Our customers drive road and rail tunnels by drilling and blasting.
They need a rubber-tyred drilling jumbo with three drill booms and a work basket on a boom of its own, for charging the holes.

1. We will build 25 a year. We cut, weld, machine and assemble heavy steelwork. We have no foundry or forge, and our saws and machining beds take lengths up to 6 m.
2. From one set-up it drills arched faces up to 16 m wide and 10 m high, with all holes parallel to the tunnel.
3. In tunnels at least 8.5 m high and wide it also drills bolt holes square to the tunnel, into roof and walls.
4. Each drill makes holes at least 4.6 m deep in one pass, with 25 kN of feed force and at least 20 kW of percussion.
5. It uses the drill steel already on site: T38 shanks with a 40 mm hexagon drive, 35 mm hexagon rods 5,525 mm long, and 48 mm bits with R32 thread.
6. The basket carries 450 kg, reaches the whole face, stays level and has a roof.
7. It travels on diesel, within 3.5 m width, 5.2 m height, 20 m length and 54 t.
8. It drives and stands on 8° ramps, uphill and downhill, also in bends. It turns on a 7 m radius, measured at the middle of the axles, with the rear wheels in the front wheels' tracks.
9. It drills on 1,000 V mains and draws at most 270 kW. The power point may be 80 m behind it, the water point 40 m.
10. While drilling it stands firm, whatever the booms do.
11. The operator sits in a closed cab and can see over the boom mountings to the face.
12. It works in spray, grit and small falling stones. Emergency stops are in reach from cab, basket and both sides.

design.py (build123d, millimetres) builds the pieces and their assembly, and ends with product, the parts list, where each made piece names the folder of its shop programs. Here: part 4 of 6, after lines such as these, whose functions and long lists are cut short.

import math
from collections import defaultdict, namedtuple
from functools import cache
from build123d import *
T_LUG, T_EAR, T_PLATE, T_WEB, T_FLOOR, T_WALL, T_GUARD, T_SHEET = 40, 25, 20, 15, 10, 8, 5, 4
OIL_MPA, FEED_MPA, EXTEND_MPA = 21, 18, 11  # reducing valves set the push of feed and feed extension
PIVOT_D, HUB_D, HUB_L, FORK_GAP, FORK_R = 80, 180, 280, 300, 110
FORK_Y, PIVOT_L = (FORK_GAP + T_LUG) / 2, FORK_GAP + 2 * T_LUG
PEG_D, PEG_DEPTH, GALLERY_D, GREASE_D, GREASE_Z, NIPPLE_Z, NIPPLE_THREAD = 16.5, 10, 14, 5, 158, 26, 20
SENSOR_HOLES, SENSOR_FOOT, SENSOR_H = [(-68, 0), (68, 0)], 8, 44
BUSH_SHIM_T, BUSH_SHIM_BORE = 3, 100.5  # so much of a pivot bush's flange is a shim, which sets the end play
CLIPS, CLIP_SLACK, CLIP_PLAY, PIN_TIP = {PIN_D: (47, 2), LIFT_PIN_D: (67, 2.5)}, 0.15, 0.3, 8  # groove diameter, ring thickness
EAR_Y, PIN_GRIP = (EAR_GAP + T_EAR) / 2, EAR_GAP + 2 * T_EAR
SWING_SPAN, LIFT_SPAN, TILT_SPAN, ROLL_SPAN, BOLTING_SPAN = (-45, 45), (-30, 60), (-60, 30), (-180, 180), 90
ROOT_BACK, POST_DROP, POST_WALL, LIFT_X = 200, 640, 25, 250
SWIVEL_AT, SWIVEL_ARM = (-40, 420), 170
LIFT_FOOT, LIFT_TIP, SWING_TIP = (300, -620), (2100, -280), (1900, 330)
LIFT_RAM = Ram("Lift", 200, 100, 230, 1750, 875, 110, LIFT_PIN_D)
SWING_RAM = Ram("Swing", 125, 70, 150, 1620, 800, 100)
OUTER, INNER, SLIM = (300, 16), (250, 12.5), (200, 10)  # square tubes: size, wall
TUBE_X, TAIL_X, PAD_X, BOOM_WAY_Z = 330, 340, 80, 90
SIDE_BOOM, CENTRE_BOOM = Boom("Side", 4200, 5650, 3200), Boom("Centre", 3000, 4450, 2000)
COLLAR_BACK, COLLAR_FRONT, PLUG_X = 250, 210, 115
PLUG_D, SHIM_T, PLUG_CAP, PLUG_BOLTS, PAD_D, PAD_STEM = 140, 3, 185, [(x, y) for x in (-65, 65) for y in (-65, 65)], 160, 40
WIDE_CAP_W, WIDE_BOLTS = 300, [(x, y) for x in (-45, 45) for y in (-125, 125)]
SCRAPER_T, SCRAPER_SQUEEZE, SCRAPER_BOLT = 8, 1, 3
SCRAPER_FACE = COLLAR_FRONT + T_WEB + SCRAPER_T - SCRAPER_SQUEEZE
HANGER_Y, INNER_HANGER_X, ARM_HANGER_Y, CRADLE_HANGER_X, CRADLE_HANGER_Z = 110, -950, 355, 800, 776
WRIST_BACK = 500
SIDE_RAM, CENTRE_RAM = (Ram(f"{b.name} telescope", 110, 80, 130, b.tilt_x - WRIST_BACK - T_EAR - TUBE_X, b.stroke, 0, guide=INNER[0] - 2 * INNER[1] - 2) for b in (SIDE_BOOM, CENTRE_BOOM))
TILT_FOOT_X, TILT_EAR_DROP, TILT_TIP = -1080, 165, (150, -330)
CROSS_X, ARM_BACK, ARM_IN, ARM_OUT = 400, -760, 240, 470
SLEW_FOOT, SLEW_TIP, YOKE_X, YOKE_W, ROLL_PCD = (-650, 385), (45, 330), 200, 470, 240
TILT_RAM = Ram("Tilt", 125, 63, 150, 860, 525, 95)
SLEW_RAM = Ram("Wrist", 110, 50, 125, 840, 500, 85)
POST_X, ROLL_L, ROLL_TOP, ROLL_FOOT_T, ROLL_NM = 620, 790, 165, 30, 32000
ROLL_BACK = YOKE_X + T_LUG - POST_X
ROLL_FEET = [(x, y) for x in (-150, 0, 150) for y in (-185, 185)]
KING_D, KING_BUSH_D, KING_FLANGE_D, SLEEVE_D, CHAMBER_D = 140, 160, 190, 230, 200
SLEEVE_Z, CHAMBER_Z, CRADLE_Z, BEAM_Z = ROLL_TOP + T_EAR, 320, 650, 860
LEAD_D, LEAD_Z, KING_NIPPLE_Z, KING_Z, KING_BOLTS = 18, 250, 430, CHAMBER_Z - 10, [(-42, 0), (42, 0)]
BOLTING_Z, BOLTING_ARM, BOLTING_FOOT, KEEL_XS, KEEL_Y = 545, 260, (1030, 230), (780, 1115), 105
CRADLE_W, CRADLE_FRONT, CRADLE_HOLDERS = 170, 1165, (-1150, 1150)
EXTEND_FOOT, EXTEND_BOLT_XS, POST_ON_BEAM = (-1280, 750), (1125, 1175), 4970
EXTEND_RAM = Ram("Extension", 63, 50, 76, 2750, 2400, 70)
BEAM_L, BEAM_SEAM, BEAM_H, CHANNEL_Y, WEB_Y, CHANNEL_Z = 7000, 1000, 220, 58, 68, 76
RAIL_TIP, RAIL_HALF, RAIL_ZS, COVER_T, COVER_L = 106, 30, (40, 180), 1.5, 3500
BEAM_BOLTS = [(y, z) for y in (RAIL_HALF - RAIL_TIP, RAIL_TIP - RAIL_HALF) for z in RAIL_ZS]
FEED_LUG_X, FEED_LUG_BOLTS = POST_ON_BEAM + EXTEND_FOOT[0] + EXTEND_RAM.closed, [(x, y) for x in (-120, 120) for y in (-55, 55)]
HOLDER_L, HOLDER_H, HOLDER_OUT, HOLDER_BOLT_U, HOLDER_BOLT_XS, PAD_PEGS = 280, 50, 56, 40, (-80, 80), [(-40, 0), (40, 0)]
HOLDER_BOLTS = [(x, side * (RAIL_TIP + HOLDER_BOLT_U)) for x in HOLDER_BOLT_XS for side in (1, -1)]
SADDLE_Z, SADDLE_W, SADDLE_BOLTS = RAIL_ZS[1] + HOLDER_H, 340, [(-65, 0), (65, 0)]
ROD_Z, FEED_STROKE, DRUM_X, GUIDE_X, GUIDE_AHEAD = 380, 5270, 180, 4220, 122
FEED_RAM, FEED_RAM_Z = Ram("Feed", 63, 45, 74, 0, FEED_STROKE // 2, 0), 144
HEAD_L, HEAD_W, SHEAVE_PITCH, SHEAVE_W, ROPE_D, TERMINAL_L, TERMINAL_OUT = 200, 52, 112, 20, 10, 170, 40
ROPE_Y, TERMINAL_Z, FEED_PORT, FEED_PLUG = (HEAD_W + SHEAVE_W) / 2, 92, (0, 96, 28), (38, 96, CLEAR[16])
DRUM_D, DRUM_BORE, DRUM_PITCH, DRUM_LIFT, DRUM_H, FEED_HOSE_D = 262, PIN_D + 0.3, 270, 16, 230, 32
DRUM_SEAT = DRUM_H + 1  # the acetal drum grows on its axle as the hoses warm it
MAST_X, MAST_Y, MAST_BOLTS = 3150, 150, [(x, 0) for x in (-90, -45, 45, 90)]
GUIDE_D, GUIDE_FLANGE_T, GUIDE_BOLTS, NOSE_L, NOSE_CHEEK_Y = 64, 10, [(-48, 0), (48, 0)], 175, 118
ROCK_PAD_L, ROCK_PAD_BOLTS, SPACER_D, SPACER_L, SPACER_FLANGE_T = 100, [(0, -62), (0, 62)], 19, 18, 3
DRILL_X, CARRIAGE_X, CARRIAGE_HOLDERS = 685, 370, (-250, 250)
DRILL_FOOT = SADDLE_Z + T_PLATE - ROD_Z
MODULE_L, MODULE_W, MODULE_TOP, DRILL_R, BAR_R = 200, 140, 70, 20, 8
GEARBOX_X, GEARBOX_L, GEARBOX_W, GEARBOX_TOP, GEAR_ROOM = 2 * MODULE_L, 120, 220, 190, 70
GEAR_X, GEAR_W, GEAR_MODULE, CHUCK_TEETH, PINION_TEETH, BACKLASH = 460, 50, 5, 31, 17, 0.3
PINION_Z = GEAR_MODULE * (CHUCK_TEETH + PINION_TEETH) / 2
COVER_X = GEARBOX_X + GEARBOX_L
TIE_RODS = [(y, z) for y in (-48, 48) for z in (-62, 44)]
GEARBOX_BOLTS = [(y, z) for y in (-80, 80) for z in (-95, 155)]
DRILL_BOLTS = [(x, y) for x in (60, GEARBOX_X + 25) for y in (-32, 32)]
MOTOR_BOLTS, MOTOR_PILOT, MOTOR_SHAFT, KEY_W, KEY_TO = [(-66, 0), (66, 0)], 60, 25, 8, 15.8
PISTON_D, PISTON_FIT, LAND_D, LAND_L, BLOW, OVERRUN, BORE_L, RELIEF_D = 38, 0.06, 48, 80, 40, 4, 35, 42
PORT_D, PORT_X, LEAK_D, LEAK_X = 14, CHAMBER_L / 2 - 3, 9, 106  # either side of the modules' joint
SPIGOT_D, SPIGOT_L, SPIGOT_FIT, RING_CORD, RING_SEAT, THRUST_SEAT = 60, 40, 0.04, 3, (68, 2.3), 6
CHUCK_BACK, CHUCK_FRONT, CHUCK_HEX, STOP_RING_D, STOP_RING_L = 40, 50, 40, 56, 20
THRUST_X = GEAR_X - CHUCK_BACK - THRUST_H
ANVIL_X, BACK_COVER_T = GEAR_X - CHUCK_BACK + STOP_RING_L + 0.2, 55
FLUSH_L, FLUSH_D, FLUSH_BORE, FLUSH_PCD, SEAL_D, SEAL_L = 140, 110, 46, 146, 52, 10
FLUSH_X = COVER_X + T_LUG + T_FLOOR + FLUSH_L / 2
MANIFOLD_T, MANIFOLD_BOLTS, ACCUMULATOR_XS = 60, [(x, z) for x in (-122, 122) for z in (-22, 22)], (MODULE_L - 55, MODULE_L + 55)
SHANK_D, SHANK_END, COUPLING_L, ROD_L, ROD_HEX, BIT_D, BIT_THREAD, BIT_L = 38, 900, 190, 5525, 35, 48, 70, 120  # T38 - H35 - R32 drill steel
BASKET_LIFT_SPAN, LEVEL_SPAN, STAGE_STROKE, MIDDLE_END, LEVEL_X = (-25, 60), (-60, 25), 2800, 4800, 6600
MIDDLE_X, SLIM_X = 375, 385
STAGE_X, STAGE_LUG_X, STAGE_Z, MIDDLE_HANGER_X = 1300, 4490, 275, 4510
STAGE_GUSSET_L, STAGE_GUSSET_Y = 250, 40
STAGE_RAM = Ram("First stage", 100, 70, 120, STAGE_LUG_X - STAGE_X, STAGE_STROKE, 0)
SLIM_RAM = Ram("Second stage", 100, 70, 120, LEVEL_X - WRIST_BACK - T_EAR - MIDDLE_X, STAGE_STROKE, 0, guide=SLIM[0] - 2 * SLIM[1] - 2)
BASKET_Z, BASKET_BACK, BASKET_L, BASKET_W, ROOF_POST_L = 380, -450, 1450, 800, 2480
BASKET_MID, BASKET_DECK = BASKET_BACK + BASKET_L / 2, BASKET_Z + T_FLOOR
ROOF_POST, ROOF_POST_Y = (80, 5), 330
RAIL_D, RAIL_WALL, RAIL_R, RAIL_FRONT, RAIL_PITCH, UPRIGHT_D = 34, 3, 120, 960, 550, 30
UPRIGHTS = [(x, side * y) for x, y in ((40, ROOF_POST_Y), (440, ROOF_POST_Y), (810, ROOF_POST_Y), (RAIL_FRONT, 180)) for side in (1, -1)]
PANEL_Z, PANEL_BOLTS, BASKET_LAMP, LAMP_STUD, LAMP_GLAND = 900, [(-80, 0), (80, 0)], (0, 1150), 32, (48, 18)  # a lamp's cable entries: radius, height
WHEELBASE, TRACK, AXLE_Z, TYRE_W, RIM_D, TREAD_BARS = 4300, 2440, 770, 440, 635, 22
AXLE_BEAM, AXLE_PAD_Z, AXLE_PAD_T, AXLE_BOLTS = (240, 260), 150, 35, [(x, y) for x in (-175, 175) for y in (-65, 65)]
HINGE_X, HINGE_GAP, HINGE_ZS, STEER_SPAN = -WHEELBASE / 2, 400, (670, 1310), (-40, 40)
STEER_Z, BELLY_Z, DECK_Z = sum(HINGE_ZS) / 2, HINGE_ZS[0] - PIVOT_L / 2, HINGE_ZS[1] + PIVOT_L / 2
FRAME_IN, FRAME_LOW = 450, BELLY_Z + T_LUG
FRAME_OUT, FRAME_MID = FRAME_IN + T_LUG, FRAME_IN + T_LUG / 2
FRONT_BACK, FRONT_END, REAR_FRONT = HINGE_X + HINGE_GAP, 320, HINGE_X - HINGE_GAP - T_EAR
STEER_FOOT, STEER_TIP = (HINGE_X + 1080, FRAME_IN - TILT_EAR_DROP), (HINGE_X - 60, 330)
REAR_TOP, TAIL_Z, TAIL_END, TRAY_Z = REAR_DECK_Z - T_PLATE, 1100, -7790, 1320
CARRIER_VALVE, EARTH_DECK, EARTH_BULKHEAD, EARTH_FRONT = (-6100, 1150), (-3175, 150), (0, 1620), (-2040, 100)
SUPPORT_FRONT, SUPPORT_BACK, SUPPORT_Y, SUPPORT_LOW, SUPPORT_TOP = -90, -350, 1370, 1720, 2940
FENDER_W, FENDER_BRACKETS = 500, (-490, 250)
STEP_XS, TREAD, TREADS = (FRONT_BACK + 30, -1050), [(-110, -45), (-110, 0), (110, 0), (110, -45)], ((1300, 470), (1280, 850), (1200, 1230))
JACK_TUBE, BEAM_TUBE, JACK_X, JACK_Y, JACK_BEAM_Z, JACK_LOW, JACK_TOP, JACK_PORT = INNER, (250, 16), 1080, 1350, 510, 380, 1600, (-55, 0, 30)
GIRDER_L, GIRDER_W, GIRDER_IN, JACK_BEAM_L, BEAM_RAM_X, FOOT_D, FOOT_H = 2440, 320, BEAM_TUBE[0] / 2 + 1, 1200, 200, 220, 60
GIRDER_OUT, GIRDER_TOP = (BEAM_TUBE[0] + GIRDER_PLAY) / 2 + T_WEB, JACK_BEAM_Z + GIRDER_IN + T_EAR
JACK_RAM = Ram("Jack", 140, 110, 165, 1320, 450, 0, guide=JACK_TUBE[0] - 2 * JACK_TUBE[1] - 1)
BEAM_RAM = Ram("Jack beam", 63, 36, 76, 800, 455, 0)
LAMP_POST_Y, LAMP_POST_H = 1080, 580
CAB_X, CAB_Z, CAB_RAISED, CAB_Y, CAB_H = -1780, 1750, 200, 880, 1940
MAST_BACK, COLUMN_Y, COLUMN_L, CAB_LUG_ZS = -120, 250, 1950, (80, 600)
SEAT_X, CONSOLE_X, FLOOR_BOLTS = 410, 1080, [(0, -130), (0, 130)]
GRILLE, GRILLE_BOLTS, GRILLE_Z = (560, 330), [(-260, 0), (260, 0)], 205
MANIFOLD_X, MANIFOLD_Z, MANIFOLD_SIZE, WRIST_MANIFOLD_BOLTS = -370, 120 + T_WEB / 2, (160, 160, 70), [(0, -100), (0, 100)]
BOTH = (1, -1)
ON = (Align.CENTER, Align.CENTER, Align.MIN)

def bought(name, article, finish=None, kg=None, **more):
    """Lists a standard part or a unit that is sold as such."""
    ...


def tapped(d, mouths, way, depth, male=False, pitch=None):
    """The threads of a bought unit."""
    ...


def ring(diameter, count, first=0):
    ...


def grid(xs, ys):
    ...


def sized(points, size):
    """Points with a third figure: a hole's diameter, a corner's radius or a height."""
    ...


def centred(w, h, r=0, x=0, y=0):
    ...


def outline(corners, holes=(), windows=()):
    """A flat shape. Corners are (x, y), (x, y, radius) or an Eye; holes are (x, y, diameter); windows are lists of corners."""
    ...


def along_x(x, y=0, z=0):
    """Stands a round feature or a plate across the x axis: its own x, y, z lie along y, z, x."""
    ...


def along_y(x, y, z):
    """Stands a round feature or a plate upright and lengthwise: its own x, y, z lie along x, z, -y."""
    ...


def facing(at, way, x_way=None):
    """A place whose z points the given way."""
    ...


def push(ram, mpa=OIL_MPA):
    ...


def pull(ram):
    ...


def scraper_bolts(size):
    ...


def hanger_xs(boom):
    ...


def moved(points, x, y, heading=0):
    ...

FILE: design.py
@bought("Console", "operator's console: computer, 15 inch screen, joysticks, steering wheel, emergency stop, 24 V 5 A", "black plastic", 60, threads=tapped(16, sized(FLOOR_BOLTS, 0), (0, 0, 1), 36))
def make_console():
    with BuildPart() as p:
        extrude(outline(centred(220, 360, 30)), amount=700)
        extrude(Plane.XZ * outline([(-200, 680, 20), (180, 680, 20), (180, 860, 20), (-200, 760, 20)]), amount=420, both=True)
        with Locations((140, 0, 840)):
            Box(50, 380, 320, align=ON)
        with Locations(*sized(grid((-110,), (-330, 330)), 760)):
            Cylinder(20, 170, align=ON)
        with Locations(Pos(-60, 0, 820) * Rot(0, -15, 0)):
            Cone(40, 160, 70)
        with Locations(*FLOOR_BOLTS):
            Cylinder(8, 36, align=ON, mode=Mode.SUBTRACT)
    return p.part


# ==== Links, joints and benches
PLACES, BODIES = defaultdict(list), {}
JOINS, JOINTS, STOPS, LOOPS, COUPLES, DRIVES, TOOLS, CABLES, FLOWS = ([] for _ in range(9))
FORE, AFT, LEFT, RIGHT, UP, DOWN = (Vector(v) for v in ((1, 0, 0), (-1, 0, 0), (0, 1, 0), (0, -1, 0), (0, 0, 1), (0, 0, -1)))


class Link:
    """A body, and a frame that moves with it."""

    def __init__(self, name, frame):
        self.name, self.frame = name, frame
        BODIES.setdefault(name, [])

    def at(self, place):
        return Link(self.name, self.frame * place)

    def point(self, at):
        return (self.frame * Pos(Vector(at))).position

    def way(self, direction):
        return (self.point(direction) - self.frame.position).normalized()

    def sees(self, other, at):
        """A point of another link in this one's frame."""
        return (self.frame.inverse() * Pos(other.point(at))).position

    def joint(self, kind, name, body, at, axis, value, span, **more):
        JOINTS.append({"name": name, "type": kind, "on": self.name, "moves": body, "at": self.point(at), "axis": self.way(axis),
                       **({"range": [end - value for end in sorted(span)]} if span else {}), **more})

    def hinge(self, name, body, at, axis, angle=0, span=None, **more):
        self.joint("hinge", name, body, at, axis, angle, span, **more)
        return Link(body, self.frame * Location(Vector(at), Vector(axis), angle))

    def slide(self, name, body, at, axis, travel, span):
        self.joint("slide", name, body, at, axis, travel, span)
        return Link(body, self.frame * Pos(Vector(at) + axis * travel))


class Bench:
    """A sub-assembly: its copies in the order in which they go on. Places and ways are in the frame of the link last named."""

    def __init__(self, name, link):
        self.name, self.link, self.steps = name, link, []

    def on(self, link):
        self.link = link
        return self

    def copy(self, piece, place=Pos()):
        PLACES[piece].append(self.link.frame * place)
        BODIES[self.link.name].append(f"{piece}-{len(PLACES[piece])}")
        return BODIES[self.link.name][-1]

    def step(self, names, come=None, travel=300, **more):
        if isinstance(come, list):
            more["path"] = [self.link.way(move) * move.length for move in come]
        elif come is not None:
            more.update({"from": self.link.way(come), "travel": travel})
        self.steps.append({"put": names, **more})
        return names

    def put(self, piece, place=Pos(), come=None, travel=300, **joins):
        """One copy; weld=, press= and so on name the copies that it is joined to."""
        name = self.copy(piece, place)
        for kind, others in joins.items():
            JOINS.extend([name, other, kind] for other in ([others] if isinstance(others, str) else others))
        return self.step([name], come, travel)[0]

    def mount(self, piece, place, travel=150, **joins):
        """One copy that comes down its own z axis."""
        return self.put(piece, place, place.z_axis.direction, travel, **joins)

    def bolts(self, size, face, points=((0, 0),)):
        """Bolts whose heads bear on a face."""
        return self.step([self.copy(f"Bolt {size}", face * Pos(x, y)) for x, y in points], face.z_axis.direction, int(size.split("x")[1]) + 20)

    def take(self, other, come=None, travel=600):
        self.steps.append({"group": other.name, "steps": other.steps})
        self.step(["@" + other.name], come, travel)

    def ears(self, piece, middle, come, to):
        """The two ears of a cylinder pin."""
        return [self.put(piece, middle * Pos(0, 0, side * EAR_Y), come, weld=to) for side in BOTH]

    def bush(self, seat, lug):
        """A pivot bush, pressed in over its shim."""
        self.mount("Bush shim", seat)
        self.mount("Pivot bush", seat * Pos(0, 0, BUSH_SHIM_T), press=lug)

    def bushes(self, middle, lugs, gap=FORK_GAP):
        """Two bushes, pressed into a fork from its inside; the first lug lies toward +z of middle."""
        for lug, turn in zip(lugs, (180, 0)):
            self.bush(middle * Rot(turn, 0, 0) * Pos(0, 0, -gap / 2), lug)

    def ear_bushes(self, at, ears):
        """The wear bushes of a lift pin, pressed into its upright ears from outside."""
        for ear, way in zip(ears, (RIGHT, LEFT)):
            self.mount("Lift bush", facing(Vector(at[0], 0, at[1]) + way * EAR_Y, way), 60, press=ear)

    def lock(self, hub, reach=80, proud=0):
        """The set screw and the grease nipple of a hub."""
        self.mount("Set screw", hub * along_x(HUB_D / 2 + proud), reach)
        self.mount("Grease nipple", hub * along_x(HUB_D / 2, 0, NIPPLE_Z), reach)

    def pivot(self, hub, reach=80, sensed=False):
        """The pin of a hub, from its +z; both ends of its gallery are plugged, that under a sensor by the magnet."""
        pin = Bench(f"pivot pin {len(PLACES['Pivot pin']) + 1}", self.link.at(hub))
        pin.put("Pivot pin")
        for plug, way in (("Sensor magnet" if sensed else "Gallery plug", UP), ("Gallery plug", DOWN)):
            pin.mount(plug, facing(way * (PIVOT_L / 2 - 1), way), 30)
        self.take(pin, hub.z_axis.direction, PIVOT_L + 20)
        self.lock(hub, reach)

    def sensor(self, face):
        """An angle sensor over a pin's end; gives its plug as a cable's point."""
        self.mount("Angle sensor", face, 60)
        self.bolts("M8x20", face * Pos(0, 0, SENSOR_FOOT), SENSOR_HOLES)
        return self.link.at(face), (0, 0, SENSOR_H), DOWN

    def lamp(self, face, thick, come=None, behind=None):
        """A lamp on a plate, with a lock nut behind it."""
        self.put("Lamp", face, come or face.z_axis.direction, 150)
        self.put("Lock nut M12", face * Pos(0, 0, -thick) * handed(-1), behind or -face.z_axis.direction, 40)

    def pin(self, at, way, piece="Cylinder pin", grip=PIN_GRIP):
        """A headed pin, pushed in along way, and its circlip."""
        head = facing(Vector(at) - way * (grip / 2), way)
        self.mount("Large circlip" if piece == "Lift pin" else "Circlip", head * Pos(0, 0, grip + CLIP_PLAY), 15, clamp=self.put(piece, head, -way, grip + 20))

    def cylinder(self, name, ram, base, foot, other, tip, axis, come, travel=300):
        """A cylinder pinned between two links, its barrel at foot on base and its rod at tip on other."""
        line = base.sees(other, tip) - Vector(foot)
        body = base.hinge(f"{name} barrel pin", f"{name} barrel", foot, axis).at(facing((0, 0, 0), line.cross(axis), line))
        rod = body.slide(f"{name} stroke", f"{name} rod", (ram.closed, 0, 0), FORE, line.length - ram.closed, (0, ram.stroke))
        LOOPS.append({"between": [rod.name, other.name], "at": other.point(tip), "axis": base.way(axis)})
        pair = [self.on(body).copy(f"{ram.name} barrel"), self.on(rod).copy(f"{ram.name} rod")]
        self.on(base).step(pair, come, travel)
        return pair, body

    def ram(self, ram, base, foot, other, out, come, travel):
        """A cylinder that lies along a slide, its barrel on base and its rod, out so far, on other."""
        pair = [self.on(base).copy(f"{ram.name} barrel", foot), self.on(Link(other.name, base.frame)).copy(f"{ram.name} rod", foot * Pos(ram.closed + out, 0, 0))]
        return self.on(base).step(pair, come, travel)


def drive(joint, pair, rated, speed, brake=True):
    """Rated at working pressure, a cylinder on a hinge with the boom or wrist straight; the relief valves open a tenth higher. A slide ends where its piston bottoms."""
    DRIVES.append({"joint": joint, "by": pair, "rated": round(rated, -2), "peak": round(1.1 * rated, -1), "speed": speed, "brake": brake})
    STOPS.extend({"joint": joint, "at": end, "between": pair} for j in JOINTS if j["name"] == joint and j["type"] == "slide" for end in j["range"])


def lever(foot, tip):
    """The arm of a cylinder about the origin, in metres."""
    return Vector(foot).cross(Vector(tip)).length / (Vector(tip) - Vector(foot)).length / 1000


def handed(side):
    """Turns a level plate over for the other hand."""
    return Rot(90 - 90 * side, 0, 0)

GROUND = Link("front frame", Rot(0, 0, -90))  # the booms point to -y
SIDES, WHEELS = ((1, "left"), (-1, "right")), []
COLUMN_SOCKETS = [facing((CAB_X + MAST_BACK, side * COLUMN_Y, DECK_Z + HUB_L / 2), UP, AFT) for side in BOTH]
HINGE_HUBS = [facing((HINGE_X, 0, z), way, LEFT) for z, way in zip(HINGE_ZS, (DOWN, UP))]


# ==== Building a boom
QUARTERS = [Rot(a, 0, 0) for a in (0, 90, 180, 270)]


def weld_collar(bench, tube, size, end, kind=""):
    """The collar and mouth plate of a telescope tube."""
    plates = [bench.mount(f"{kind}collar plate".capitalize(), turn * Pos(end + PLUG_X, 0, (size + T_EAR) / 2), weld=tube) for turn in QUARTERS]
    bench.mount(f"{kind}mouth plate".capitalize(), along_x(end + COLLAR_FRONT + T_WEB / 2), weld=plates)
    return plates


def fit_pads(bench, tube, size, tail):
    for turn in QUARTERS:
        bench.mount("Wide pad" if size == INNER[0] else "Wear pad", turn * Pos(tail + PAD_X, 0, size / 2), 30, press=tube)


def slip_scraper(bench, end, kind=""):
    """A scraper and its frame go over the inner tube's tail before the pads."""
    bench.put(f"{kind}scraper frame".capitalize(), along_x(end + SCRAPER_FACE + T_GUARD / 2), AFT, end)
    bench.put(f"{kind}scraper".capitalize(), along_x(end + COLLAR_FRONT + T_WEB + SCRAPER_T / 2), AFT, end)

def close_mouth(bench, size, end):
    """Wear plugs under their shims and caps, and the scraper's bolts, once the inner tube is in."""
    *pieces, bolts = ("Wide plug", "Wide shim", "Wide cap", WIDE_BOLTS) if size == OUTER[0] else ("Wear plug", "Plug shim", "Plug cap", PLUG_BOLTS)
    for turn in QUARTERS:
        seat = turn * Pos(end + PLUG_X, 0, size / 2 + T_EAR)
        for piece, z in zip(pieces, (-SHIM_T, 0, T_EAR / 2)):
            bench.mount(piece, seat * Pos(0, 0, z), 70)
        bench.bolts("M16x50", seat * Pos(0, 0, T_EAR), bolts)
    for y, z in scraper_bolts(size):
        bench.bolts("M8x25", along_x(end + SCRAPER_FACE + T_GUARD, y, z))


def hanger(bench, to, x, y, z=0):
    side = math.copysign(1, y)
    bench.put("Hose hanger", facing((x, y, z), FORE * side, LEFT * side), LEFT * side, weld=to)


def gussets(bench, x, way, to):
    """Two gussets, from the face at x of a plate that takes the first stage's push."""
    for side in BOTH:
        bench.put("Stage gusset", facing((x, side * STAGE_GUSSET_Y, 0), way.cross(UP), way), UP, weld=to)


def outer_boom(name, mount, pose, hand, boom):
    """The links of swing and lift, and the welded outer tube."""
    post = mount.hinge(f"{name} swing", f"{name} post", (0, 0, 0), UP, pose.swing, SWING_SPAN)
    outer = post.hinge(f"{name} lift", f"{name} outer boom", (LIFT_X, 0, 0), RIGHT, pose.lift, BASKET_LIFT_SPAN if name == "basket" else LIFT_SPAN)
    b = Bench(f"{name} boom", outer)
    tube = b.put(f"{boom.name} outer tube", along_x(TUBE_X))
    bulkhead = b.put("Boom bulkhead", along_x(TUBE_X - T_EAR / 2), AFT, weld=tube)
    forks = [b.put("Boom fork", along_y(0, side * FORK_Y, 0), LEFT * side, weld=tube) for side in BOTH]
    ears = b.ears("Lift ear", along_y(LIFT_TIP[0], 0, 0), DOWN, tube)
    b.ears("Swing ear", Pos(SWING_TIP[0], 0, 0) * handed(hand), LEFT * hand, tube)
    weld_collar(b, tube, OUTER[0], boom.tube_end)
    for x in hanger_xs(boom):
        hanger(b, tube, x, -hand * OUTER[0] / 2)
    if name == "basket":
        gussets(b, STAGE_X - T_EAR, AFT, [tube, b.put("Stage bracket", along_x(STAGE_X - T_EAR / 2), UP, weld=tube)])
    else:
        b.mount("Boom grommet", facing((TUBE_X - T_EAR, 0, BOOM_WAY_Z), AFT), 60, press=bulkhead)
    b.bushes(facing((0, 0, 0), LEFT), forks)
    b.ear_bushes(LIFT_TIP, ears)
    return b, post, outer


def inner_boom(name, inner, piece, size, tail, tilt_x, hand):
    """The innermost tube with the fork of the tilt pivot."""
    b = Bench(f"{name} inner tube", inner)
    tube = b.put(piece, along_x(tail))
    flange = b.mount("Wrist flange", along_x(tilt_x - WRIST_BACK - T_EAR / 2), weld=tube)
    forks = [b.put("Wrist fork", along_y(tilt_x, side * FORK_Y, 0), FORE, weld=flange) for side in BOTH]
    b.put("Wrist roof", Pos(tilt_x, 0, MANIFOLD_Z - T_WEB / 2), UP, weld=forks)
    hanger(b, tube, tilt_x + INNER_HANGER_X, -hand * size / 2)
    b.ears("Tilt ear", along_y(tilt_x + TILT_FOOT_X, 0, -size / 2), DOWN, [tube, flange])
    b.bushes(facing((tilt_x, 0, 0), LEFT), forks)
    return b, tube


def fit_root(b, name, mount, post, outer, hand, ends):
    """Post, boom plate, swivel and the two big cylinders go onto the outer boom."""
    p = Bench(f"{name} post", post)
    seats = [facing((0, 0, 0), UP, RIGHT * hand), facing((0, 0, -POST_DROP), DOWN, RIGHT * hand)]
    tube = p.put("Post tube", Pos(0, 0, -POST_DROP / 2))
    hubs = [p.mount("Hub", seat, weld=tube) for seat in seats]
    cheeks = p.ears("Post cheek", along_y(0, 0, 0), FORE, [tube, *hubs])
    head = facing((LIFT_X, 0, 0), RIGHT * hand, UP)
    p.mount("Hub", head, HUB_L, weld=cheeks)
    p.ear_bushes(LIFT_FOOT, cheeks)
    b.on(outer).take(p, AFT)
    b.on(post).pivot(head, sensed=True)
    ends["lift"] = b.on(outer).sensor(facing((0, -hand * PIVOT_L / 2, 0), RIGHT * hand))

    foot, tip = (LIFT_FOOT[0], 0, LIFT_FOOT[1]), (LIFT_TIP[0], 0, LIFT_TIP[1])
    pair, ends["lift barrel"] = b.cylinder(f"{name} lift", LIFT_RAM, outer, tip, post, foot, LEFT, DOWN)
    b.on(outer).pin(tip, LEFT, "Lift pin")
    b.on(post).pin(foot, LEFT, "Lift pin")
    drive(f"{name} lift", pair, push(LIFT_RAM) * lever(Vector(foot) - FORE * LIFT_X, tip), 6)

    w = Bench(f"{name} boom plate", mount)
    anchor = Vector(SWIVEL_AT[0], hand * SWIVEL_AT[1])
    plate = w.put("Boom plate", facing((-ROOT_BACK - T_LUG / 2, 0, 0), FORE * hand, LEFT * hand))
    lugs = [w.put("Post lug", Pos(0, 0, z), FORE, weld=plate) for z in (FORK_Y, -POST_DROP - FORK_Y)]
    small = [w.put("Swivel lug", Pos(anchor + UP * (side * FORK_Y)), FORE, weld=plate) for side in BOTH]
    w.bushes(Pos(0, 0, -POST_DROP / 2), lugs, POST_DROP + FORK_GAP)
    w.bushes(Pos(anchor), small)

    tip = (SWING_TIP[0], hand * SWING_TIP[1], 0)
    line = mount.sees(outer, tip) - anchor
    swivel = mount.hinge(f"{name} swivel", f"{name} swivel", anchor, UP).at(Rot(0, 0, math.degrees(math.atan2(line.Y, line.X))))
    s = Bench(f"{name} swivel", swivel)
    s.ears("Swivel ear", along_y(0, 0, 0), FORE, s.put("Hub", Rot(0, 0, 90 * hand)))
    w.take(s, FORE)
    w.on(swivel).pivot(Rot(0, 0, 90 * hand))

    line = swivel.sees(outer, tip) - FORE * SWIVEL_ARM
    rod = swivel.hinge(f"{name} swing rod pin", f"{name} swing rod", (SWIVEL_ARM, 0, 0), LEFT).at(facing((0, 0, 0), line.cross(LEFT), -line))
    body = rod.slide(f"{name} swing stroke", f"{name} swing barrel", (-SWING_RAM.closed, 0, 0), AFT, line.length - SWING_RAM.closed, (0, SWING_RAM.stroke)).at(Rot(90 * hand, 0, 0))
    LOOPS.append({"between": [body.name, outer.name], "type": "ball", "at": outer.point(tip), "axis": outer.way(UP)})
    pair = [b.on(body).copy("Swing barrel"), b.on(rod).copy("Swing rod")]
    b.on(outer).step([*pair, b.copy("Swing ball", Pos(tip))], LEFT * hand)
    b.pin(tip, DOWN)
    b.on(swivel).take(w, AFT)
    for seat in seats:
        b.on(post).pivot(seat, sensed=seat is seats[0])
    ends["swing"] = b.on(mount).sensor(Pos(0, 0, PIVOT_L / 2))
    b.on(swivel).pin((SWIVEL_ARM, 0, 0), RIGHT * hand)
    drive(f"{name} swing", pair, pull(SWING_RAM) * lever(anchor, Vector(tip) + FORE * LIFT_X), 8)
    ends["swing barrel"] = body


def fit_tilt(b, joint, inner, link, size, tilt_x, side, ends):
    """Sensor and cylinder of a tilt pivot; the sensor is on the given side."""
    ends["tilt"] = b.on(inner).sensor(facing((tilt_x, side * PIVOT_L / 2, 0), LEFT * side))
    foot, tip = Vector(tilt_x + TILT_FOOT_X, 0, -size / 2 - TILT_EAR_DROP), (TILT_TIP[0], 0, TILT_TIP[1])
    pair, ends["tilt barrel"] = b.cylinder(joint, TILT_RAM, inner, foot, link, tip, RIGHT, DOWN)
    b.on(inner).pin(foot, LEFT)
    b.on(link).pin(tip, LEFT)
    drive(joint, pair, pull(TILT_RAM) * lever(foot - FORE * tilt_x, tip), 8)


def drill_boom(name, mount, pose, hand, boom):
    """A drill boom from its plate to its bit. hand: the side of the swing cylinder; the wrist's arm and the hoses are on the other."""
    arm, ends = -hand, {}
    b, post, outer = outer_boom(name, mount, pose, hand, boom)
    inner = outer.slide(f"{name} telescope", f"{name} inner boom", (0, 0, 0), FORE, 0, (0, boom.stroke))
    link = inner.hinge(f"{name} feed tilt", f"{name} wrist link", (boom.tilt_x, 0, 0), RIGHT, pose.pitch - pose.lift, TILT_SPAN)
    yoke = link.hinge(f"{name} feed swing", f"{name} yoke", (CROSS_X, 0, 0), UP, -pose.swing, SWING_SPAN)
    roll = yoke.hinge(f"{name} roll-over", f"{name} roll housing", (POST_X, 0, 0), FORE, 0, ROLL_SPAN)
    cradle = roll.hinge(f"{name} bolting", f"{name} cradle", (0, 0, BOLTING_Z), DOWN * arm, 0, (0, BOLTING_SPAN)).at(Pos(0, 0, -BOLTING_Z))

    ram = SIDE_RAM if boom is SIDE_BOOM else CENTRE_RAM
    drive(f"{name} telescope", b.ram(ram, outer, Pos(TUBE_X, 0, 0), inner, 0, FORE, boom.tube_end), pull(ram), 200)
    b.bolts("M24x60", facing((TUBE_X - T_EAR, 0, 0), AFT))
    i, tube = inner_boom(name, inner, f"{boom.name} inner tube", INNER[0], TAIL_X, boom.tilt_x, hand)
    slip_scraper(i.on(outer), boom.tube_end)
    fit_pads(i.on(inner), tube, INNER[0], TAIL_X)
    b.take(i, FORE, ram.closed + 50)
    close_mouth(b, OUTER[0], boom.tube_end)
    b.on(inner).bolts("M24x60", along_x(boom.tilt_x - WRIST_BACK))
    b.mount("Wrist manifold", Pos(boom.tilt_x + MANIFOLD_X, 0, MANIFOLD_Z))
    b.bolts("M10x25", Pos(boom.tilt_x + MANIFOLD_X, 0, MANIFOLD_Z + T_FLOOR), WRIST_MANIFOLD_BOLTS)
    fit_root(b, name, mount, post, outer, hand, ends)

    w = Bench(f"{name} wrist link", link)
    level, upright = facing((0, 0, 0), LEFT * hand, UP + AFT * 1.5), facing((CROSS_X, 0, 0), UP, LEFT * hand)
    hub = w.put("Hub", level)
    floor = w.put("Link plate", Pos(0, 0, -(HUB_D + T_EAR) / 2) * handed(arm), DOWN, weld=hub)
    end = w.put("Link end", along_x(ARM_BACK + T_EAR / 2, arm * (ARM_IN + ARM_OUT) / 2), UP, weld=floor)
    w.ears("Short ear", Pos(ARM_BACK + T_EAR, arm * SLEW_FOOT[1], 0), LEFT * arm, end)
    roof = w.put("Link plate", Pos(0, 0, (HUB_D + T_EAR) / 2) * handed(arm), UP, weld=[hub, end])
    w.put("Link wall", along_y(0, arm * (ARM_OUT - T_FLOOR), 0), LEFT * arm, weld=[floor, roof])
    w.mount("Hub", upright, HUB_L, weld=[floor, roof])
    w.ears("Tilt lever", along_y(0, 0, 0), DOWN, floor)
    hanger(w.on(link.at(Pos(0, arm * ARM_HANGER_Y, 0) * Rot(-90, 0, 0))), floor, 0, HUB_D / 2 + T_EAR)
    b.on(link).take(w, FORE, 1000)
    b.pivot(level, sensed=True)
    fit_tilt(b, f"{name} feed tilt", inner, link, INNER[0], boom.tilt_x, hand, ends)

    foot, tip = Vector(SLEW_FOOT[0], arm * SLEW_FOOT[1]), (SLEW_TIP[0], arm * SLEW_TIP[1], 0)
    pair, ends["slew barrel"] = b.cylinder(f"{name} feed swing", SLEW_RAM, link, foot, yoke, tip, UP * arm, FORE, 1200)
    b.pin(foot, DOWN)
    drive(f"{name} feed swing", pair, pull(SLEW_RAM) * lever(foot - FORE * CROSS_X, tip), 8)
    y = Bench(f"{name} yoke", yoke)
    flange = y.put("Yoke flange", along_x(YOKE_X + T_LUG / 2))
    y.ears("Yoke lever", handed(arm), AFT, flange)
    y.bushes(Pos(), [y.put("Post lug", Pos(0, 0, side * FORK_Y) * Rot(0, 0, 180), AFT, weld=flange) for side in BOTH])
    pair = y.step([y.copy("Roll shaft", Pos(POST_X, 0, 0)), y.on(roll).copy("Roll housing")], FORE)
    y.on(yoke).bolts("M24x80", facing((YOKE_X, 0, 0), AFT), ring(ROLL_PCD, 6))
    ends["roll"] = y.on(roll).sensor(along_x(ROLL_BACK + ROLL_L))
    y.mount("Post sensor", Pos(0, 0, ROLL_TOP))
    y.bolts("M8x20", Pos(0, 0, ROLL_TOP + SENSOR_FOOT), SENSOR_HOLES)
    drive(f"{name} roll-over", pair, ROLL_NM, 20)
    b.on(link).take(y, FORE)
    b.pivot(upright, sensed=True)
    b.on(yoke).pin(tip, DOWN)
    ends["slew"] = b.sensor(Pos(0, 0, PIVOT_L / 2))

    c, feed = build_cradle(name, roll, cradle, arm, pose.extension, ends)
    b.on(roll).take(c, UP)
    b.bolts("M20x55", facing((0, 0, ROLL_TOP - ROLL_FOOT_T), DOWN), ROLL_FEET)
    boom_hoses(name, boom, hand, (mount, outer, inner, link, yoke, roll, cradle, feed), ends)
    return b


def build_cradle(name, roll, cradle, arm, extension, ends):
    """The cradle on its king post, with the feed in its pads."""
    c = Bench(f"{name} cradle", cradle)
    floor = c.put("Cradle floor", Pos(0, 0, CRADLE_Z + T_EAR / 2))
    c.put("King pin", Pos(0, 0, KING_Z), UP, 400, weld=floor)
    sides = [c.put("Cradle side", along_y(0, side * (CRADLE_W + T_WEB) / 2, 0), UP, weld=floor) for side in BOTH]
    keel = c.put("Cradle keel", along_y(0, arm * (KEEL_Y - T_EAR / 2), 0), DOWN, weld=floor)
    for x in (KEEL_XS[0] + 45, KEEL_XS[1] - T_PLATE / 2):
        c.put("Keel gusset", facing((x, 0, 0), FORE * arm, LEFT * arm), DOWN, weld=[floor, keel])
    c.ears("Bolting ear", Pos(0, 0, BOLTING_Z) * handed(arm), LEFT * arm, keel)
    hanger(c, sides[1], CRADLE_HANGER_X, -CRADLE_W / 2 - T_WEB, CRADLE_HANGER_Z)
    for x in CRADLE_HOLDERS:
        c.put("Saddle", Pos(x, 0, BEAM_Z + RAIL_ZS[0] - HOLDER_H - T_PLATE / 2), UP, weld=sides)

    k = Bench(f"{name} king post", roll)
    base = k.put("Post base", Pos(0, 0, ROLL_TOP + T_EAR / 2))
    post = k.put("Post sleeve", Pos(0, 0, SLEEVE_Z), UP, weld=base)
    for side in BOTH:
        k.put("Bolting lever", Pos(0, 0, BOLTING_Z - side * EAR_Y) * Rot(0, 0, arm * BOLTING_SPAN / 2), UP, weld=post)
    k.mount("King bush", Pos(0, 0, CRADLE_Z - 10), press=post)
    k.mount("King bush", facing((0, 0, CHAMBER_Z), DOWN), 300, press=post)
    k.mount("Grease nipple", along_x(SLEEVE_D / 2, 0, KING_NIPPLE_Z))
    c.take(k, DOWN)
    c.put("King retainer", Pos(0, 0, KING_Z - T_PLATE / 2), DOWN)
    c.bolts("M16x40", facing((0, 0, KING_Z - T_PLATE), DOWN), KING_BOLTS)
    c.mount("Sensor magnet", facing((0, 0, KING_Z - T_PLATE), DOWN))

    foot, tip = Vector(BOLTING_FOOT[0], arm * BOLTING_FOOT[1]), Vector(ring(2 * BOLTING_ARM, 1, arm * BOLTING_SPAN / 2)[0])
    pair, ends["bolting barrel"] = c.cylinder(f"{name} bolting", SLEW_RAM, cradle, foot + UP * BOLTING_Z, roll, tip + UP * BOLTING_Z, UP * arm, LEFT * arm)
    c.on(cradle).pin(foot + UP * BOLTING_Z, DOWN)
    c.on(roll).pin(tip + UP * BOLTING_Z, DOWN)
    drive(f"{name} bolting", pair, pull(SLEW_RAM) * lever(foot, tip), 10)

    feed = cradle.slide(f"{name} feed extension", f"{name} feed beam", (0, 0, BEAM_Z), FORE, extension, (0, EXTEND_RAM.stroke)).at(Pos(-POST_ON_BEAM, 0, 0))
    foot = Vector(EXTEND_FOOT[0], 0, EXTEND_FOOT[1])
    drive(f"{name} feed extension", c.ram(EXTEND_RAM, cradle, Pos(foot), feed, extension, AFT, EXTEND_RAM.closed + extension + 200), push(EXTEND_RAM, EXTEND_MPA), 200)
    c.pin(foot, LEFT, "Cradle pin", CRADLE_W + 2 * T_WEB)
    for side in BOTH:
        c.bolts("M16x40", facing((0, side * (CRADLE_W / 2 + T_WEB), EXTEND_FOOT[1]), LEFT * side), grid(EXTEND_BOLT_XS, (0,)))
    c.take(build_feed(name, feed), UP)
    c.on(feed).pin((FEED_LUG_X, 0, EXTEND_FOOT[1] - BEAM_Z), LEFT)
    for x in CRADLE_HOLDERS:
        fit_holders(c.on(cradle.at(Pos(x, 0, BEAM_Z + RAIL_ZS[0]) * handed(-1))))
    return c, feed


# ==== Building a feed


def fit_holders(bench):
    """A pad, dovetailed and pegged in its holder, on each side of a pair of rails; the play is set in the bolt holes of the plate above them."""
    for turn in (Rot(0, 0, 0), Rot(0, 0, 180)):
        h = Bench(f"pad holder {len(PLACES['Pad holder']) + 1}", bench.link.at(turn * Pos(0, RAIL_TIP, 0)))
        h.put("Pad holder")
        h.put("Slide pad", Pos(), FORE, HOLDER_L + 10)
        h.bolts("M16x50", facing((0, HOLDER_OUT, 0), LEFT), PAD_PEGS)
        bench.take(h, turn.y_axis.direction, 100)
    bench.bolts("M16x60", Pos(0, 0, HOLDER_H + T_PLATE), HOLDER_BOLTS)


def fit_terminal(bench, x, out):
    """A rope's threaded end in the plate whose outer face is at x: the outer nut tensions the rope, the inner one locks it."""
    seat = facing((x, out.X * ROPE_Y, TERMINAL_Z), out, UP)
    bench.mount("Rope terminal", seat * Pos(0, 0, TERMINAL_OUT), TERMINAL_L)
    for face in (seat, seat * Pos(0, 0, -T_EAR) * handed(-1)):
        bench.mount("Nut M16", face, TERMINAL_L)


def build_drill(name, drill):
    """The rock drill on its carriage plate."""
    piston = drill.slide(f"{name} percussion", f"{name} piston", (MODULE_L, 0, 0), FORE, 0, (-BLOW, 0)).at(Pos(-MODULE_L, 0, 0))
    steel = drill.hinge(f"{name} rotation", f"{name} drill steel", (GEAR_X, 0, 0), FORE).at(Pos(-GEAR_X, 0, 0))
    rotor = drill.hinge(f"{name} pinion", f"{name} pinion", (GEAR_X, 0, PINION_Z), FORE)
    d = Bench(f"{name} rock drill", drill)
    housing = d.put("Gear housing", Pos(GEARBOX_X, 0, 0))
    d.bush(along_x(COVER_X - GEAR_ROOM), housing)
    keyed = facing((0, 0, 0), FORE, UP)
    motor = d.step([d.copy("Rotation motor", along_x(GEARBOX_X, 0, PINION_Z)), d.on(rotor).copy("Rotation shaft", keyed)], AFT)
    pinion = d.mount("Pinion", keyed)
    d.mount("Pinion disc", keyed * Pos(0, 0, GEAR_W + T_SHEET / 2))
    d.bolts("M8x20", keyed * Pos(0, 0, GEAR_W + T_SHEET))
    d.on(drill).bolts("M12x40", facing((GEARBOX_X - T_PLATE, 0, PINION_Z), AFT), MOTOR_BOLTS)

    c = Bench(f"{name} chuck", steel.at(keyed))
    chuck = c.put("Chuck gear", Pos(0, 0, GEAR_X))
    c.put("Stop ring", Pos(0, 0, GEAR_X - CHUCK_BACK), DOWN, press=chuck)
    shank = c.put("Shank", Pos(), UP)
    c.put("Stop ring", Pos(0, 0, GEAR_X + GEAR_W + CHUCK_FRONT - 1 - STOP_RING_L), UP, 400, press=chuck)
    d.take(c, FORE)
    COUPLES.append({"follows": f"{name} pinion", "drive": f"{name} rotation", "ratio": -CHUCK_TEETH / PINION_TEETH, "between": [pinion, chuck]})
    drive(f"{name} rotation", motor, 220 * CHUCK_TEETH / PINION_TEETH, 2400, brake=False)

    g = Bench(f"{name} gear cover", drill)
    g.bush(facing((COVER_X, 0, 0), AFT), g.put("Gear cover", along_x(COVER_X + T_LUG / 2)))
    d.take(g, FORE)
    d.bolts("M16x60", along_x(COVER_X + T_LUG), GEARBOX_BOLTS)
    d.mount("Grease nipple", facing((COVER_X - GEAR_ROOM / 2, GEARBOX_W / 2, 0), LEFT))
    f = Bench(f"{name} flushing head", drill.at(along_x(FLUSH_X)))
    f.put("Flushing head")
    for way in (UP, DOWN):
        f.mount("Drill seal", facing(way * (FLUSH_L / 2 - SEAL_L), way))
    d.mount("Flushing plate", along_x(FLUSH_X - (FLUSH_L + T_FLOOR) / 2), 400)
    d.take(f, FORE)
    d.mount("Flushing plate", along_x(FLUSH_X + (FLUSH_L + T_FLOOR) / 2), 400)
    d.bolts("M12x180", along_x(FLUSH_X + FLUSH_L / 2 + T_FLOOR), ring(FLUSH_PCD, 4, 45))
    FLOWS.append({"of": "water", "bar": 22, "in": drill.point((FLUSH_X, FLUSH_D / 2 - 5, 0)), "out": drill.point((SHANK_END - 5, 0, 0)), "bore": 4})

    d.step([d.on(steel).copy("Thrust washer", along_x(THRUST_X)), d.on(drill).copy("Thrust bearing", along_x(THRUST_X))], AFT)
    d.put("Thrust ring", along_x(GEARBOX_X), AFT)
    p = Bench(f"{name} front cylinder", drill)
    cylinder = p.put("Front cylinder", Pos(MODULE_L, 0, 0))
    p.mount("Drill seal", along_x(GEARBOX_X - THRUST_SEAT - SEAL_L))
    p.put("Module spigot", along_x(MODULE_L), AFT)
    p.put("Module seal", along_x(MODULE_L - RING_SEAT[1] / 2), AFT)
    d.take(p, AFT)
    hammer = d.on(piston).put("Percussion piston", along_x(0), AFT)
    back = d.on(drill).put("Rear cylinder", Pos(MODULE_L, 0, 0), AFT)
    d.put("Drill seal", along_x(0), AFT)
    d.put("Drill back cover", Pos(), AFT)
    d.bolts("M16x480", facing((-BACK_COVER_T, 0, 0), AFT, RIGHT), TIE_RODS)
    d.mount("Breather", facing((-BACK_COVER_T, 0, 0), AFT))
    DRIVES.append({"joint": f"{name} percussion", "by": [cylinder, hammer], "rated": 15000, "peak": 15800, "speed": 11000})
    FLOWS.extend({"of": "oil", "bar": 235, "in": drill.point((MODULE_L + x, MODULE_W / 2 - 5, 0)), "out": drill.point((MODULE_L + x + 1, -(PISTON_D + LAND_D) / 4, 0)), "bore": 3} for x in (-PORT_X, PORT_X))
    STOPS.extend({"joint": f"{name} percussion", "at": at, "between": [hammer, end]} for at, end in ((0, shank), (-BLOW, back)))

    k = Bench(f"{name} carriage", drill.at(Pos(CARRIAGE_X, 0, -ROD_Z)))
    k.put("Rope anchor", along_x(0), DOWN, weld=k.put("Carriage", Pos(0, 0, SADDLE_Z + T_PLATE / 2)))
    d.take(k, DOWN)
    d.bolts("M16x40", facing((0, 0, DRILL_FOOT - T_PLATE), DOWN), DRILL_BOLTS)
    for way in (FORE, AFT):
        d.on(k.link).mount("Rope button", facing((way.X * T_EAR / 2, way.X * ROPE_Y, FEED_RAM_Z + SHEAVE_PITCH / 2), way), 450)
    return d, steel


def build_feed(name, feed):
    """The beam with its cylinder, ropes, drum, drill, guides and drill steel."""
    drill = feed.slide(f"{name} drill feed", f"{name} rock drill", (DRILL_X, 0, ROD_Z), FORE, 0, (0, FEED_STROKE))
    ram = feed.slide(f"{name} feed cylinder", f"{name} feed barrel", (DRUM_X, 0, FEED_RAM_Z), FORE, 0, (0, FEED_RAM.stroke)).at(Pos(-DRUM_X, 0, -FEED_RAM_Z))
    b = Bench(f"{name} feed", feed)
    beam = b.put("Feed beam")
    b.put("Beam tail", Pos(), AFT, weld=beam)
    for side in BOTH:
        for x, z in grid(range(0, BEAM_L, COVER_L), RAIL_ZS):
            b.put("Rail cover", facing((x + COVER_L / 2, side * RAIL_TIP, z), FORE * side, LEFT * side), LEFT * side, 60, glue=beam)
    lug = Bench(f"{name} feed lug", feed.at(Pos(FEED_LUG_X, 0, 0)))
    lug.ears("Feed lug ear", along_y(0, 0, 0), DOWN, lug.put("Feed lug foot", Pos(0, 0, -T_PLATE / 2)))
    b.take(lug, DOWN)
    b.bolts("M12x40", facing((FEED_LUG_X, 0, -T_PLATE), DOWN), FEED_LUG_BOLTS)

    r = Bench(f"{name} feed cylinder", feed)
    pair = r.step([r.copy("Feed rod", Pos(0, 0, FEED_RAM_Z)), r.on(ram).copy("Feed barrel", Pos(0, 0, FEED_RAM_Z))])
    for x, side in ((DRUM_X, 1), (GUIDE_X, -1)):
        seat = facing((x, side * HEAD_W / 2, FEED_RAM_Z), LEFT * side)
        r.mount("Sheave", seat, 40)
        r.mount("Circlip", seat * Pos(0, 0, SHEAVE_W + CLIP_PLAY), 15, clamp=pair[1])
    b.take(r, UP)
    e = Bench(f"{name} feed end", feed)
    e.put("Feed end plate", along_x(-T_EAR / 2))
    fit_terminal(e, -T_EAR, AFT)
    b.take(e, AFT)
    b.bolts("M16x60", facing((-T_EAR, 0, 0), AFT, RIGHT), BEAM_BOLTS)
    b.bolts("M24x60", facing((-T_EAR, 0, FEED_RAM_Z), AFT))
    drive(f"{name} feed cylinder", pair, push(FEED_RAM, FEED_MPA), 250)

    for x in (DRUM_X, GUIDE_X):
        s = Bench(f"{name} {'drum' if x == DRUM_X else 'guide'} saddle", ram.at(Pos(x, 0, 0)))
        saddle = s.put("Saddle", Pos(0, 0, SADDLE_Z + T_PLATE / 2))
        if x == DRUM_X:
            axle = s.mount("Drum axle", Pos(0, 0, SADDLE_Z + T_PLATE), weld=saddle)
        else:
            s.put("Rod guide", along_x(GUIDE_AHEAD, 0, ROD_Z), UP, weld=saddle)
            seat = facing((GUIDE_AHEAD - T_EAR / 2, 0, ROD_Z), AFT)
            s.mount("Guide bush", seat)
            s.bolts("M10x25", seat * Pos(0, 0, GUIDE_FLANGE_T), GUIDE_BOLTS)
        b.on(ram).take(s, UP)
        b.bolts("M12x40", Pos(x, 0, SADDLE_Z + T_PLATE), SADDLE_BOLTS)
        fit_holders(b.on(ram.at(Pos(x, 0, RAIL_ZS[1]))))
    seat = Pos(DRUM_X, 0, SADDLE_Z + T_PLATE + DRUM_LIFT)
    b.on(ram).mount("Hose drum", seat, DRUM_H + 30)
    b.mount("Circlip", seat * Pos(0, 0, DRUM_SEAT + CLIP_PLAY), 15, clamp=axle)

    d, steel = build_drill(name, drill)
    b.take(d, UP)
    for x in CARRIAGE_HOLDERS:
        fit_holders(b.on(drill.at(Pos(CARRIAGE_X + x, 0, RAIL_ZS[1] - ROD_Z))))
    b.on(drill).put("Drill manifold", Pos(0, MODULE_W / 2, 0), LEFT)
    b.bolts("M12x80", facing((MODULE_L, MODULE_W / 2 + MANIFOLD_T, 0), LEFT), MANIFOLD_BOLTS)
    for x in ACCUMULATOR_XS:  # pressure and return
        b.mount("Accumulator", facing((x, MODULE_W / 2 + MANIFOLD_T, 0), LEFT), 40)
    COUPLES.append({"follows": f"{name} drill feed", "drive": f"{name} feed cylinder", "ratio": 2, "cable": True})

    m = Bench(f"{name} hose mast", feed)
    m.put("Hose mast", facing((MAST_X, 0, 0), AFT, RIGHT), RIGHT, weld=m.put("Mast foot", along_y(MAST_X, -WEB_Y - T_WEB / 2, BEAM_H / 2)))
    b.on(feed).take(m, RIGHT)
    b.bolts("M10x25", along_y(MAST_X, -WEB_Y - T_WEB, BEAM_H / 2), MAST_BOLTS)
    n = Bench(f"{name} nose", feed.at(Pos(BEAM_L + T_EAR, 0, 0)))
    plate = n.put("Nose plate", along_x(-T_EAR / 2))
    cheeks = [n.put("Nose cheek", along_y(0, side * NOSE_CHEEK_Y, 0), FORE, weld=plate) for side in BOTH]
    n.mount("Nose front", along_x(NOSE_L + T_PLATE / 2), weld=cheeks)
    n.put("Guide bush", along_x(0, 0, ROD_Z), [FORE * 50, UP * 200])
    n.bolts("M10x25", along_x(GUIDE_FLANGE_T, 0, ROD_Z), GUIDE_BOLTS)
    seat = along_x(NOSE_L + T_PLATE, 0, ROD_Z)
    n.mount("Rock pad", seat)
    for at in ROCK_PAD_BOLTS:
        n.mount("Pad spacer", seat * Pos(*at, SPACER_L))
    n.bolts("M12x40", seat * Pos(0, 0, SPACER_L + SPACER_FLANGE_T), ROCK_PAD_BOLTS)
    fit_terminal(n, 0, FORE)
    b.take(n, FORE)
    b.bolts("M16x60", along_x(BEAM_L + T_EAR), BEAM_BOLTS)

    b.on(steel).put("Coupling", along_x(SHANK_END), [FORE * 120, UP * 300])
    b.mount("Drill rod", along_x(SHANK_END), ROD_L + 300)
    bit = b.mount("Drill bit", along_x(SHANK_END + ROD_L - BIT_THREAD), 320)
    TOOLS.append({"on": bit, "at": steel.point((SHANK_END + ROD_L - BIT_THREAD + BIT_L, 0, 0)), "payload_kg": 0})
    feed_lines(feed, ram, drill)
    return b


# ==== Building the basket boom


def build_basket(link, hub):
    b = Bench("basket", link)
    floor = b.put("Basket floor", Pos(BASKET_MID, 0, BASKET_Z + T_FLOOR / 2))
    b.mount("Hub", hub, HUB_L, weld=b.ears("Basket keel", along_y(0, 0, 0), DOWN, floor))
    b.on(link.at(Pos(0, 0, BASKET_DECK)))
    post_x = BASKET_BACK + ROOF_POST[0] / 2
    posts = [b.mount("Roof post", Pos(post_x, side * ROOF_POST_Y, 0), weld=floor) for side in BOTH]
    b.put("Basket back", along_x(post_x), AFT, weld=posts)
    under = floor
    for piece, z in (("Low upright", 0), ("High upright", RAIL_PITCH)):
        uprights = [b.mount(piece, Pos(x, y, z) * Rot(0, 0, 90 * (x == RAIL_FRONT)), weld=under) for x, y in UPRIGHTS]
        under = b.mount("Basket rail", Pos(0, 0, z + RAIL_PITCH), weld=uprights + posts)
    for side in BOTH:
        b.put("Basket side", facing((BASKET_MID, 0, 0), FORE * side, LEFT * side), LEFT * side, weld=floor)
    b.mount("Toe board", along_x(BASKET_BACK + BASKET_L - T_SHEET), weld=floor)
    brackets = [b.put("Roof bracket", along_y(BASKET_BACK + ROOF_POST[0], side * ROOF_POST_Y, ROOF_POST_L), UP, weld=post) for side, post in zip(BOTH, posts)]
    b.put("Basket roof", along_x(BASKET_MID, 0, ROOF_POST_L + T_SHEET / 2), UP, weld=posts + brackets)
    b.put("Basket panel", along_x(post_x + T_GUARD / 2, 0, PANEL_Z), [FORE * 200, UP * 600])
    b.bolts("M8x20", facing((post_x - T_GUARD / 2, 0, PANEL_Z), AFT), PANEL_BOLTS)
    b.lamp(along_x(post_x + T_GUARD / 2, *BASKET_LAMP), T_GUARD, [FORE * 200, UP * 400, LEFT * BASKET_W])
    TOOLS.append({"on": floor, "at": b.link.point((BASKET_MID, 0, 0)), "payload_kg": 450})
    return b


def basket_boom(mount, pose, hand):
    """The basket boom has the drill booms' root and tilt pivot, and one telescope stage more."""
    name, ends = "basket", {}
    b, post, outer = outer_boom(name, mount, pose, hand, SIDE_BOOM)
    middle = outer.slide("basket first stage", "basket middle boom", (0, 0, 0), FORE, 0, (0, STAGE_STROKE))
    inner = middle.slide("basket second stage", "basket inner boom", (0, 0, 0), FORE, 0, (0, STAGE_STROKE))
    link = inner.hinge("basket level", "basket", (LEVEL_X, 0, 0), RIGHT, -pose.lift, LEVEL_SPAN)

    m = Bench("basket middle tube", middle)
    tube = m.put("Middle tube", along_x(MIDDLE_X))
    m.put("Middle bulkhead", along_x(MIDDLE_X - T_EAR / 2), AFT, weld=tube)
    lug = m.put("Stage lug", along_x(STAGE_LUG_X + T_EAR / 2), UP, weld=tube)
    hanger(m, tube, MIDDLE_HANGER_X, -hand * INNER[0] / 2)
    collar = weld_collar(m, tube, INNER[0], MIDDLE_END, "small ")
    gussets(m, STAGE_LUG_X + T_EAR, FORE, [lug, collar[0]])
    slip_scraper(m.on(outer), SIDE_BOOM.tube_end)
    fit_pads(m.on(middle), tube, INNER[0], MIDDLE_X)
    drive("basket second stage", m.ram(SLIM_RAM, middle, Pos(MIDDLE_X, 0, 0), inner, 0, FORE, MIDDLE_END), pull(SLIM_RAM), 200)
    m.bolts("M24x60", facing((MIDDLE_X - T_EAR, 0, 0), AFT))
    i, slim = inner_boom(name, inner, "Slim tube", SLIM[0], SLIM_X, LEVEL_X, hand)
    slip_scraper(i.on(middle), MIDDLE_END, "small ")
    fit_pads(i.on(inner), slim, SLIM[0], SLIM_X)
    m.take(i, FORE, SLIM_RAM.closed + 50)
    close_mouth(m, INNER[0], MIDDLE_END)
    m.on(inner).bolts("M24x60", along_x(LEVEL_X - WRIST_BACK))
    b.take(m, FORE, SIDE_BOOM.tube_end)
    close_mouth(b, OUTER[0], SIDE_BOOM.tube_end)
    drive("basket first stage", b.ram(STAGE_RAM, outer, Pos(STAGE_X, 0, STAGE_Z), middle, 0, UP, 300), pull(STAGE_RAM), 200)
    b.bolts("M24x60", facing((STAGE_X - T_EAR, 0, STAGE_Z), AFT))
    b.on(middle).bolts("M24x60", along_x(STAGE_LUG_X + T_EAR, 0, STAGE_Z))
    fit_root(b, name, mount, post, outer, hand, ends)
    hub = facing((0, 0, 0), LEFT * hand, FORE * 2 + DOWN)
    b.on(link).take(build_basket(link, hub), FORE, 1000)
    b.pivot(hub, 1000, sensed=True)
    fit_tilt(b, "basket level", inner, link, SLIM[0], LEVEL_X, hand, ends)
    basket_hoses(hand, (mount, outer, middle, inner, link), ends)
    return b


# ==== Building the carrier


def fit_axle(bench, name, piece, axle):
    """An axle with its two hubs, from below; gives the wheels' links."""
    housing, hubs, wheels = bench.on(axle).copy(piece), [], []
    for side, word in SIDES:
        wheel = axle.hinge(f"{name} {word} wheel", f"{name} {word} wheel", (0, side * TRACK / 2, 0), LEFT).at(facing((0, 0, 0), LEFT * side))
        hubs.append(bench.on(wheel).copy("Wheel hub"))
        wheels.append(wheel)
        drive(wheel.name, [housing, hubs[-1]], 38500, 290)
    bench.on(axle).step([housing, *hubs], DOWN, 700)
    return housing, wheels


def weld_jack(bench, to, come):
    housing = bench.put("Jack housing", Pos(0, 0, JACK_LOW), come, weld=to)
    bench.put("Jack cap", Pos(0, 0, JACK_TOP + T_EAR / 2), come, weld=housing)
    return housing


def fit_jack(bench, name, housing):
    foot = housing.slide(f"{name} jack", f"{name} jack foot", (0, 0, JACK_TOP - JACK_RAM.closed), DOWN, 0, (0, JACK_RAM.stroke))
    drive(f"{name} jack", bench.ram(JACK_RAM, housing, Pos(0, 0, JACK_TOP) * Rot(0, 90, 0), foot, 0, DOWN, JACK_RAM.closed), push(JACK_RAM), 50)
    bench.bolts("M24x60", Pos(0, 0, JACK_TOP + T_EAR))
    bench.on(foot).put("Jack foot", Pos(), DOWN, 100)
    bench.bolts("M24x60", facing((0, 0, -T_EAR), DOWN))

def front_frame(front, rear, ends):
    b = Bench("front frame", front)
    belly = b.put("Belly plate", Pos(0, 0, BELLY_Z + T_LUG / 2))
    sides = [b.put("Front side plate", along_y(0, side * FRAME_MID, 0), UP, weld=belly) for side in BOTH]
    for side, plate in zip(BOTH, sides):
        b.ears("Tilt ear", facing((STEER_FOOT[0], side * FRAME_IN, STEER_Z), DOWN * side, AFT), RIGHT * side, plate)
        b.put("Axle seat", Pos(0, side * FRAME_MID, AXLE_Z + AXLE_PAD_Z + T_EAR / 2), LEFT * side, weld=plate)
    wall = b.put("Front bulkhead", along_x(FRONT_BACK + T_EAR / 2), AFT, weld=[belly, *sides])
    lugs = [b.put("Hinge lug", Pos(0, 0, z + side * FORK_Y), AFT, 500, weld=wall) for z, side in zip(HINGE_ZS, BOTH)]
    nose = b.mount("Front plate", along_x(FRONT_END + T_LUG / 2), weld=sides)
    rib = b.put("Deck rib", along_x(SUPPORT_BACK + T_LUG / 2), UP, 500, weld=sides)
    deck = b.mount("Front deck", Pos(0, 0, DECK_Z - T_LUG / 2), weld=[*sides, nose, wall, rib])
    for seat in COLUMN_SOCKETS:
        b.mount("Hub", seat, weld=deck)
    arms = [b.put("Jack arm", along_y(0, side * FRAME_MID, 0), FORE, weld=nose) for side in BOTH]
    web = b.put("Girder web", along_x(JACK_X - GIRDER_OUT + T_WEB / 2, 0, JACK_BEAM_Z), FORE, weld=arms)
    flanges = [b.put("Girder flange", Pos(JACK_X, 0, JACK_BEAM_Z + side * (GIRDER_IN + T_EAR / 2)), FORE, weld=[web, *arms]) for side in BOTH]
    web = b.put("Girder web", along_x(JACK_X + GIRDER_OUT - T_WEB / 2, 0, JACK_BEAM_Z), FORE, weld=flanges)
    ram_y = JACK_Y - T_EAR / 2 - BEAM_RAM.closed
    for side, plate in zip(BOTH, sides):
        out = LEFT * side
        b.put("Girder bracket", along_y(JACK_X, side * (ram_y - T_EAR / 2), JACK_BEAM_Z), FORE, weld=web)
        b.put("Lamp post", along_x(JACK_X, side * LAMP_POST_Y, GIRDER_TOP), UP, weld=flanges[0])
        brackets = [b.put("Fender bracket", facing((x, 0, 0), FORE * side, out), out, weld=plate) for x in FENDER_BRACKETS]
        b.put("Fender", along_y(0, side * TRACK / 2, REAR_TOP - T_GUARD / 2), UP, weld=brackets)
        stringers = [b.put("Step stringer", facing((x, 0, 0), FORE * side, out), out, weld=plate) for x in STEP_XS]
        for y, z in TREADS:
            b.put("Tread", along_x(sum(STEP_XS) / 2, side * y, z), out, 400, weld=stringers)
    b.bushes(Pos(HINGE_X, 0, HINGE_ZS[0]), [lugs[0], belly])
    b.bushes(Pos(HINGE_X, 0, HINGE_ZS[1]), [deck, lugs[1]])
    b.mount("Earth stud", Pos(*EARTH_FRONT, DECK_Z))

    _, wheels = fit_axle(b, "front", "Front axle", front.at(Pos(0, 0, AXLE_Z)))
    for side in BOTH:
        b.bolts("M24x60", facing((0, side * FRAME_MID, AXLE_PAD_Z - AXLE_PAD_T), DOWN), AXLE_BOLTS)
    for side, word in SIDES:
        foot, tip = Vector(STEER_FOOT[0], side * STEER_FOOT[1], STEER_Z), (STEER_TIP[0], side * STEER_TIP[1], STEER_Z)
        pair, ends[word] = b.cylinder(f"{word} steering", TILT_RAM, front, foot, rear, tip, DOWN * side, AFT, 1400)
        b.pin(foot, DOWN)
        b.lamp(along_x(JACK_X + T_WEB / 2, side * LAMP_POST_Y, GIRDER_TOP + LAMP_POST_H), T_WEB)

        out = LEFT * side
        beam = front.slide(f"{word} jack beam", f"{word} jack beam", (JACK_X, side * JACK_Y, JACK_BEAM_Z), out, 0, (0, BEAM_RAM.stroke)).at(Pos(0, 0, -JACK_BEAM_Z))
        j = Bench(f"{word} front jack", beam)
        housing = weld_jack(j, j.put("Jack beam", facing((0, -side * JACK_TUBE[0] / 2, JACK_BEAM_Z), -out)), out)
        j.put("Jack bracket", along_y(0, 0, JACK_BEAM_Z), FORE, weld=housing)
        fit_jack(j, f"front {word}", beam)
        b.take(j, out, JACK_BEAM_L + 50)
        base = Vector(JACK_X + BEAM_RAM_X, side * ram_y, JACK_BEAM_Z)
        drive(beam.name, b.ram(BEAM_RAM, front, facing(base, UP, out), beam, 0, FORE, 200), pull(BEAM_RAM), 100)
        b.bolts("M24x60", facing(base - out * T_EAR, -out))
        b.on(beam).bolts("M24x60", facing((BEAM_RAM_X, side * T_EAR / 2, JACK_BEAM_Z), out))
    drive("steering", pair, (push(TILT_RAM) + pull(TILT_RAM)) * lever(*moved([STEER_FOOT, STEER_TIP], -HINGE_X, 0)), 12)
    return b, wheels


def fit_grille(bench, face, sheet=None):
    """A grille, which is also a service hatch; a thin sheet has tapped strips welded behind it."""
    for at in GRILLE_BOLTS if sheet else ():
        bench.mount("Nut strip", face * Pos(*at, -T_SHEET - T_FLOOR / 2) * handed(-1), 40, weld=sheet)
    bench.mount("Grille", face * Pos(0, 0, T_SHEET / 2))
    bench.bolts("M8x20", face * Pos(0, 0, T_SHEET), GRILLE_BOLTS)
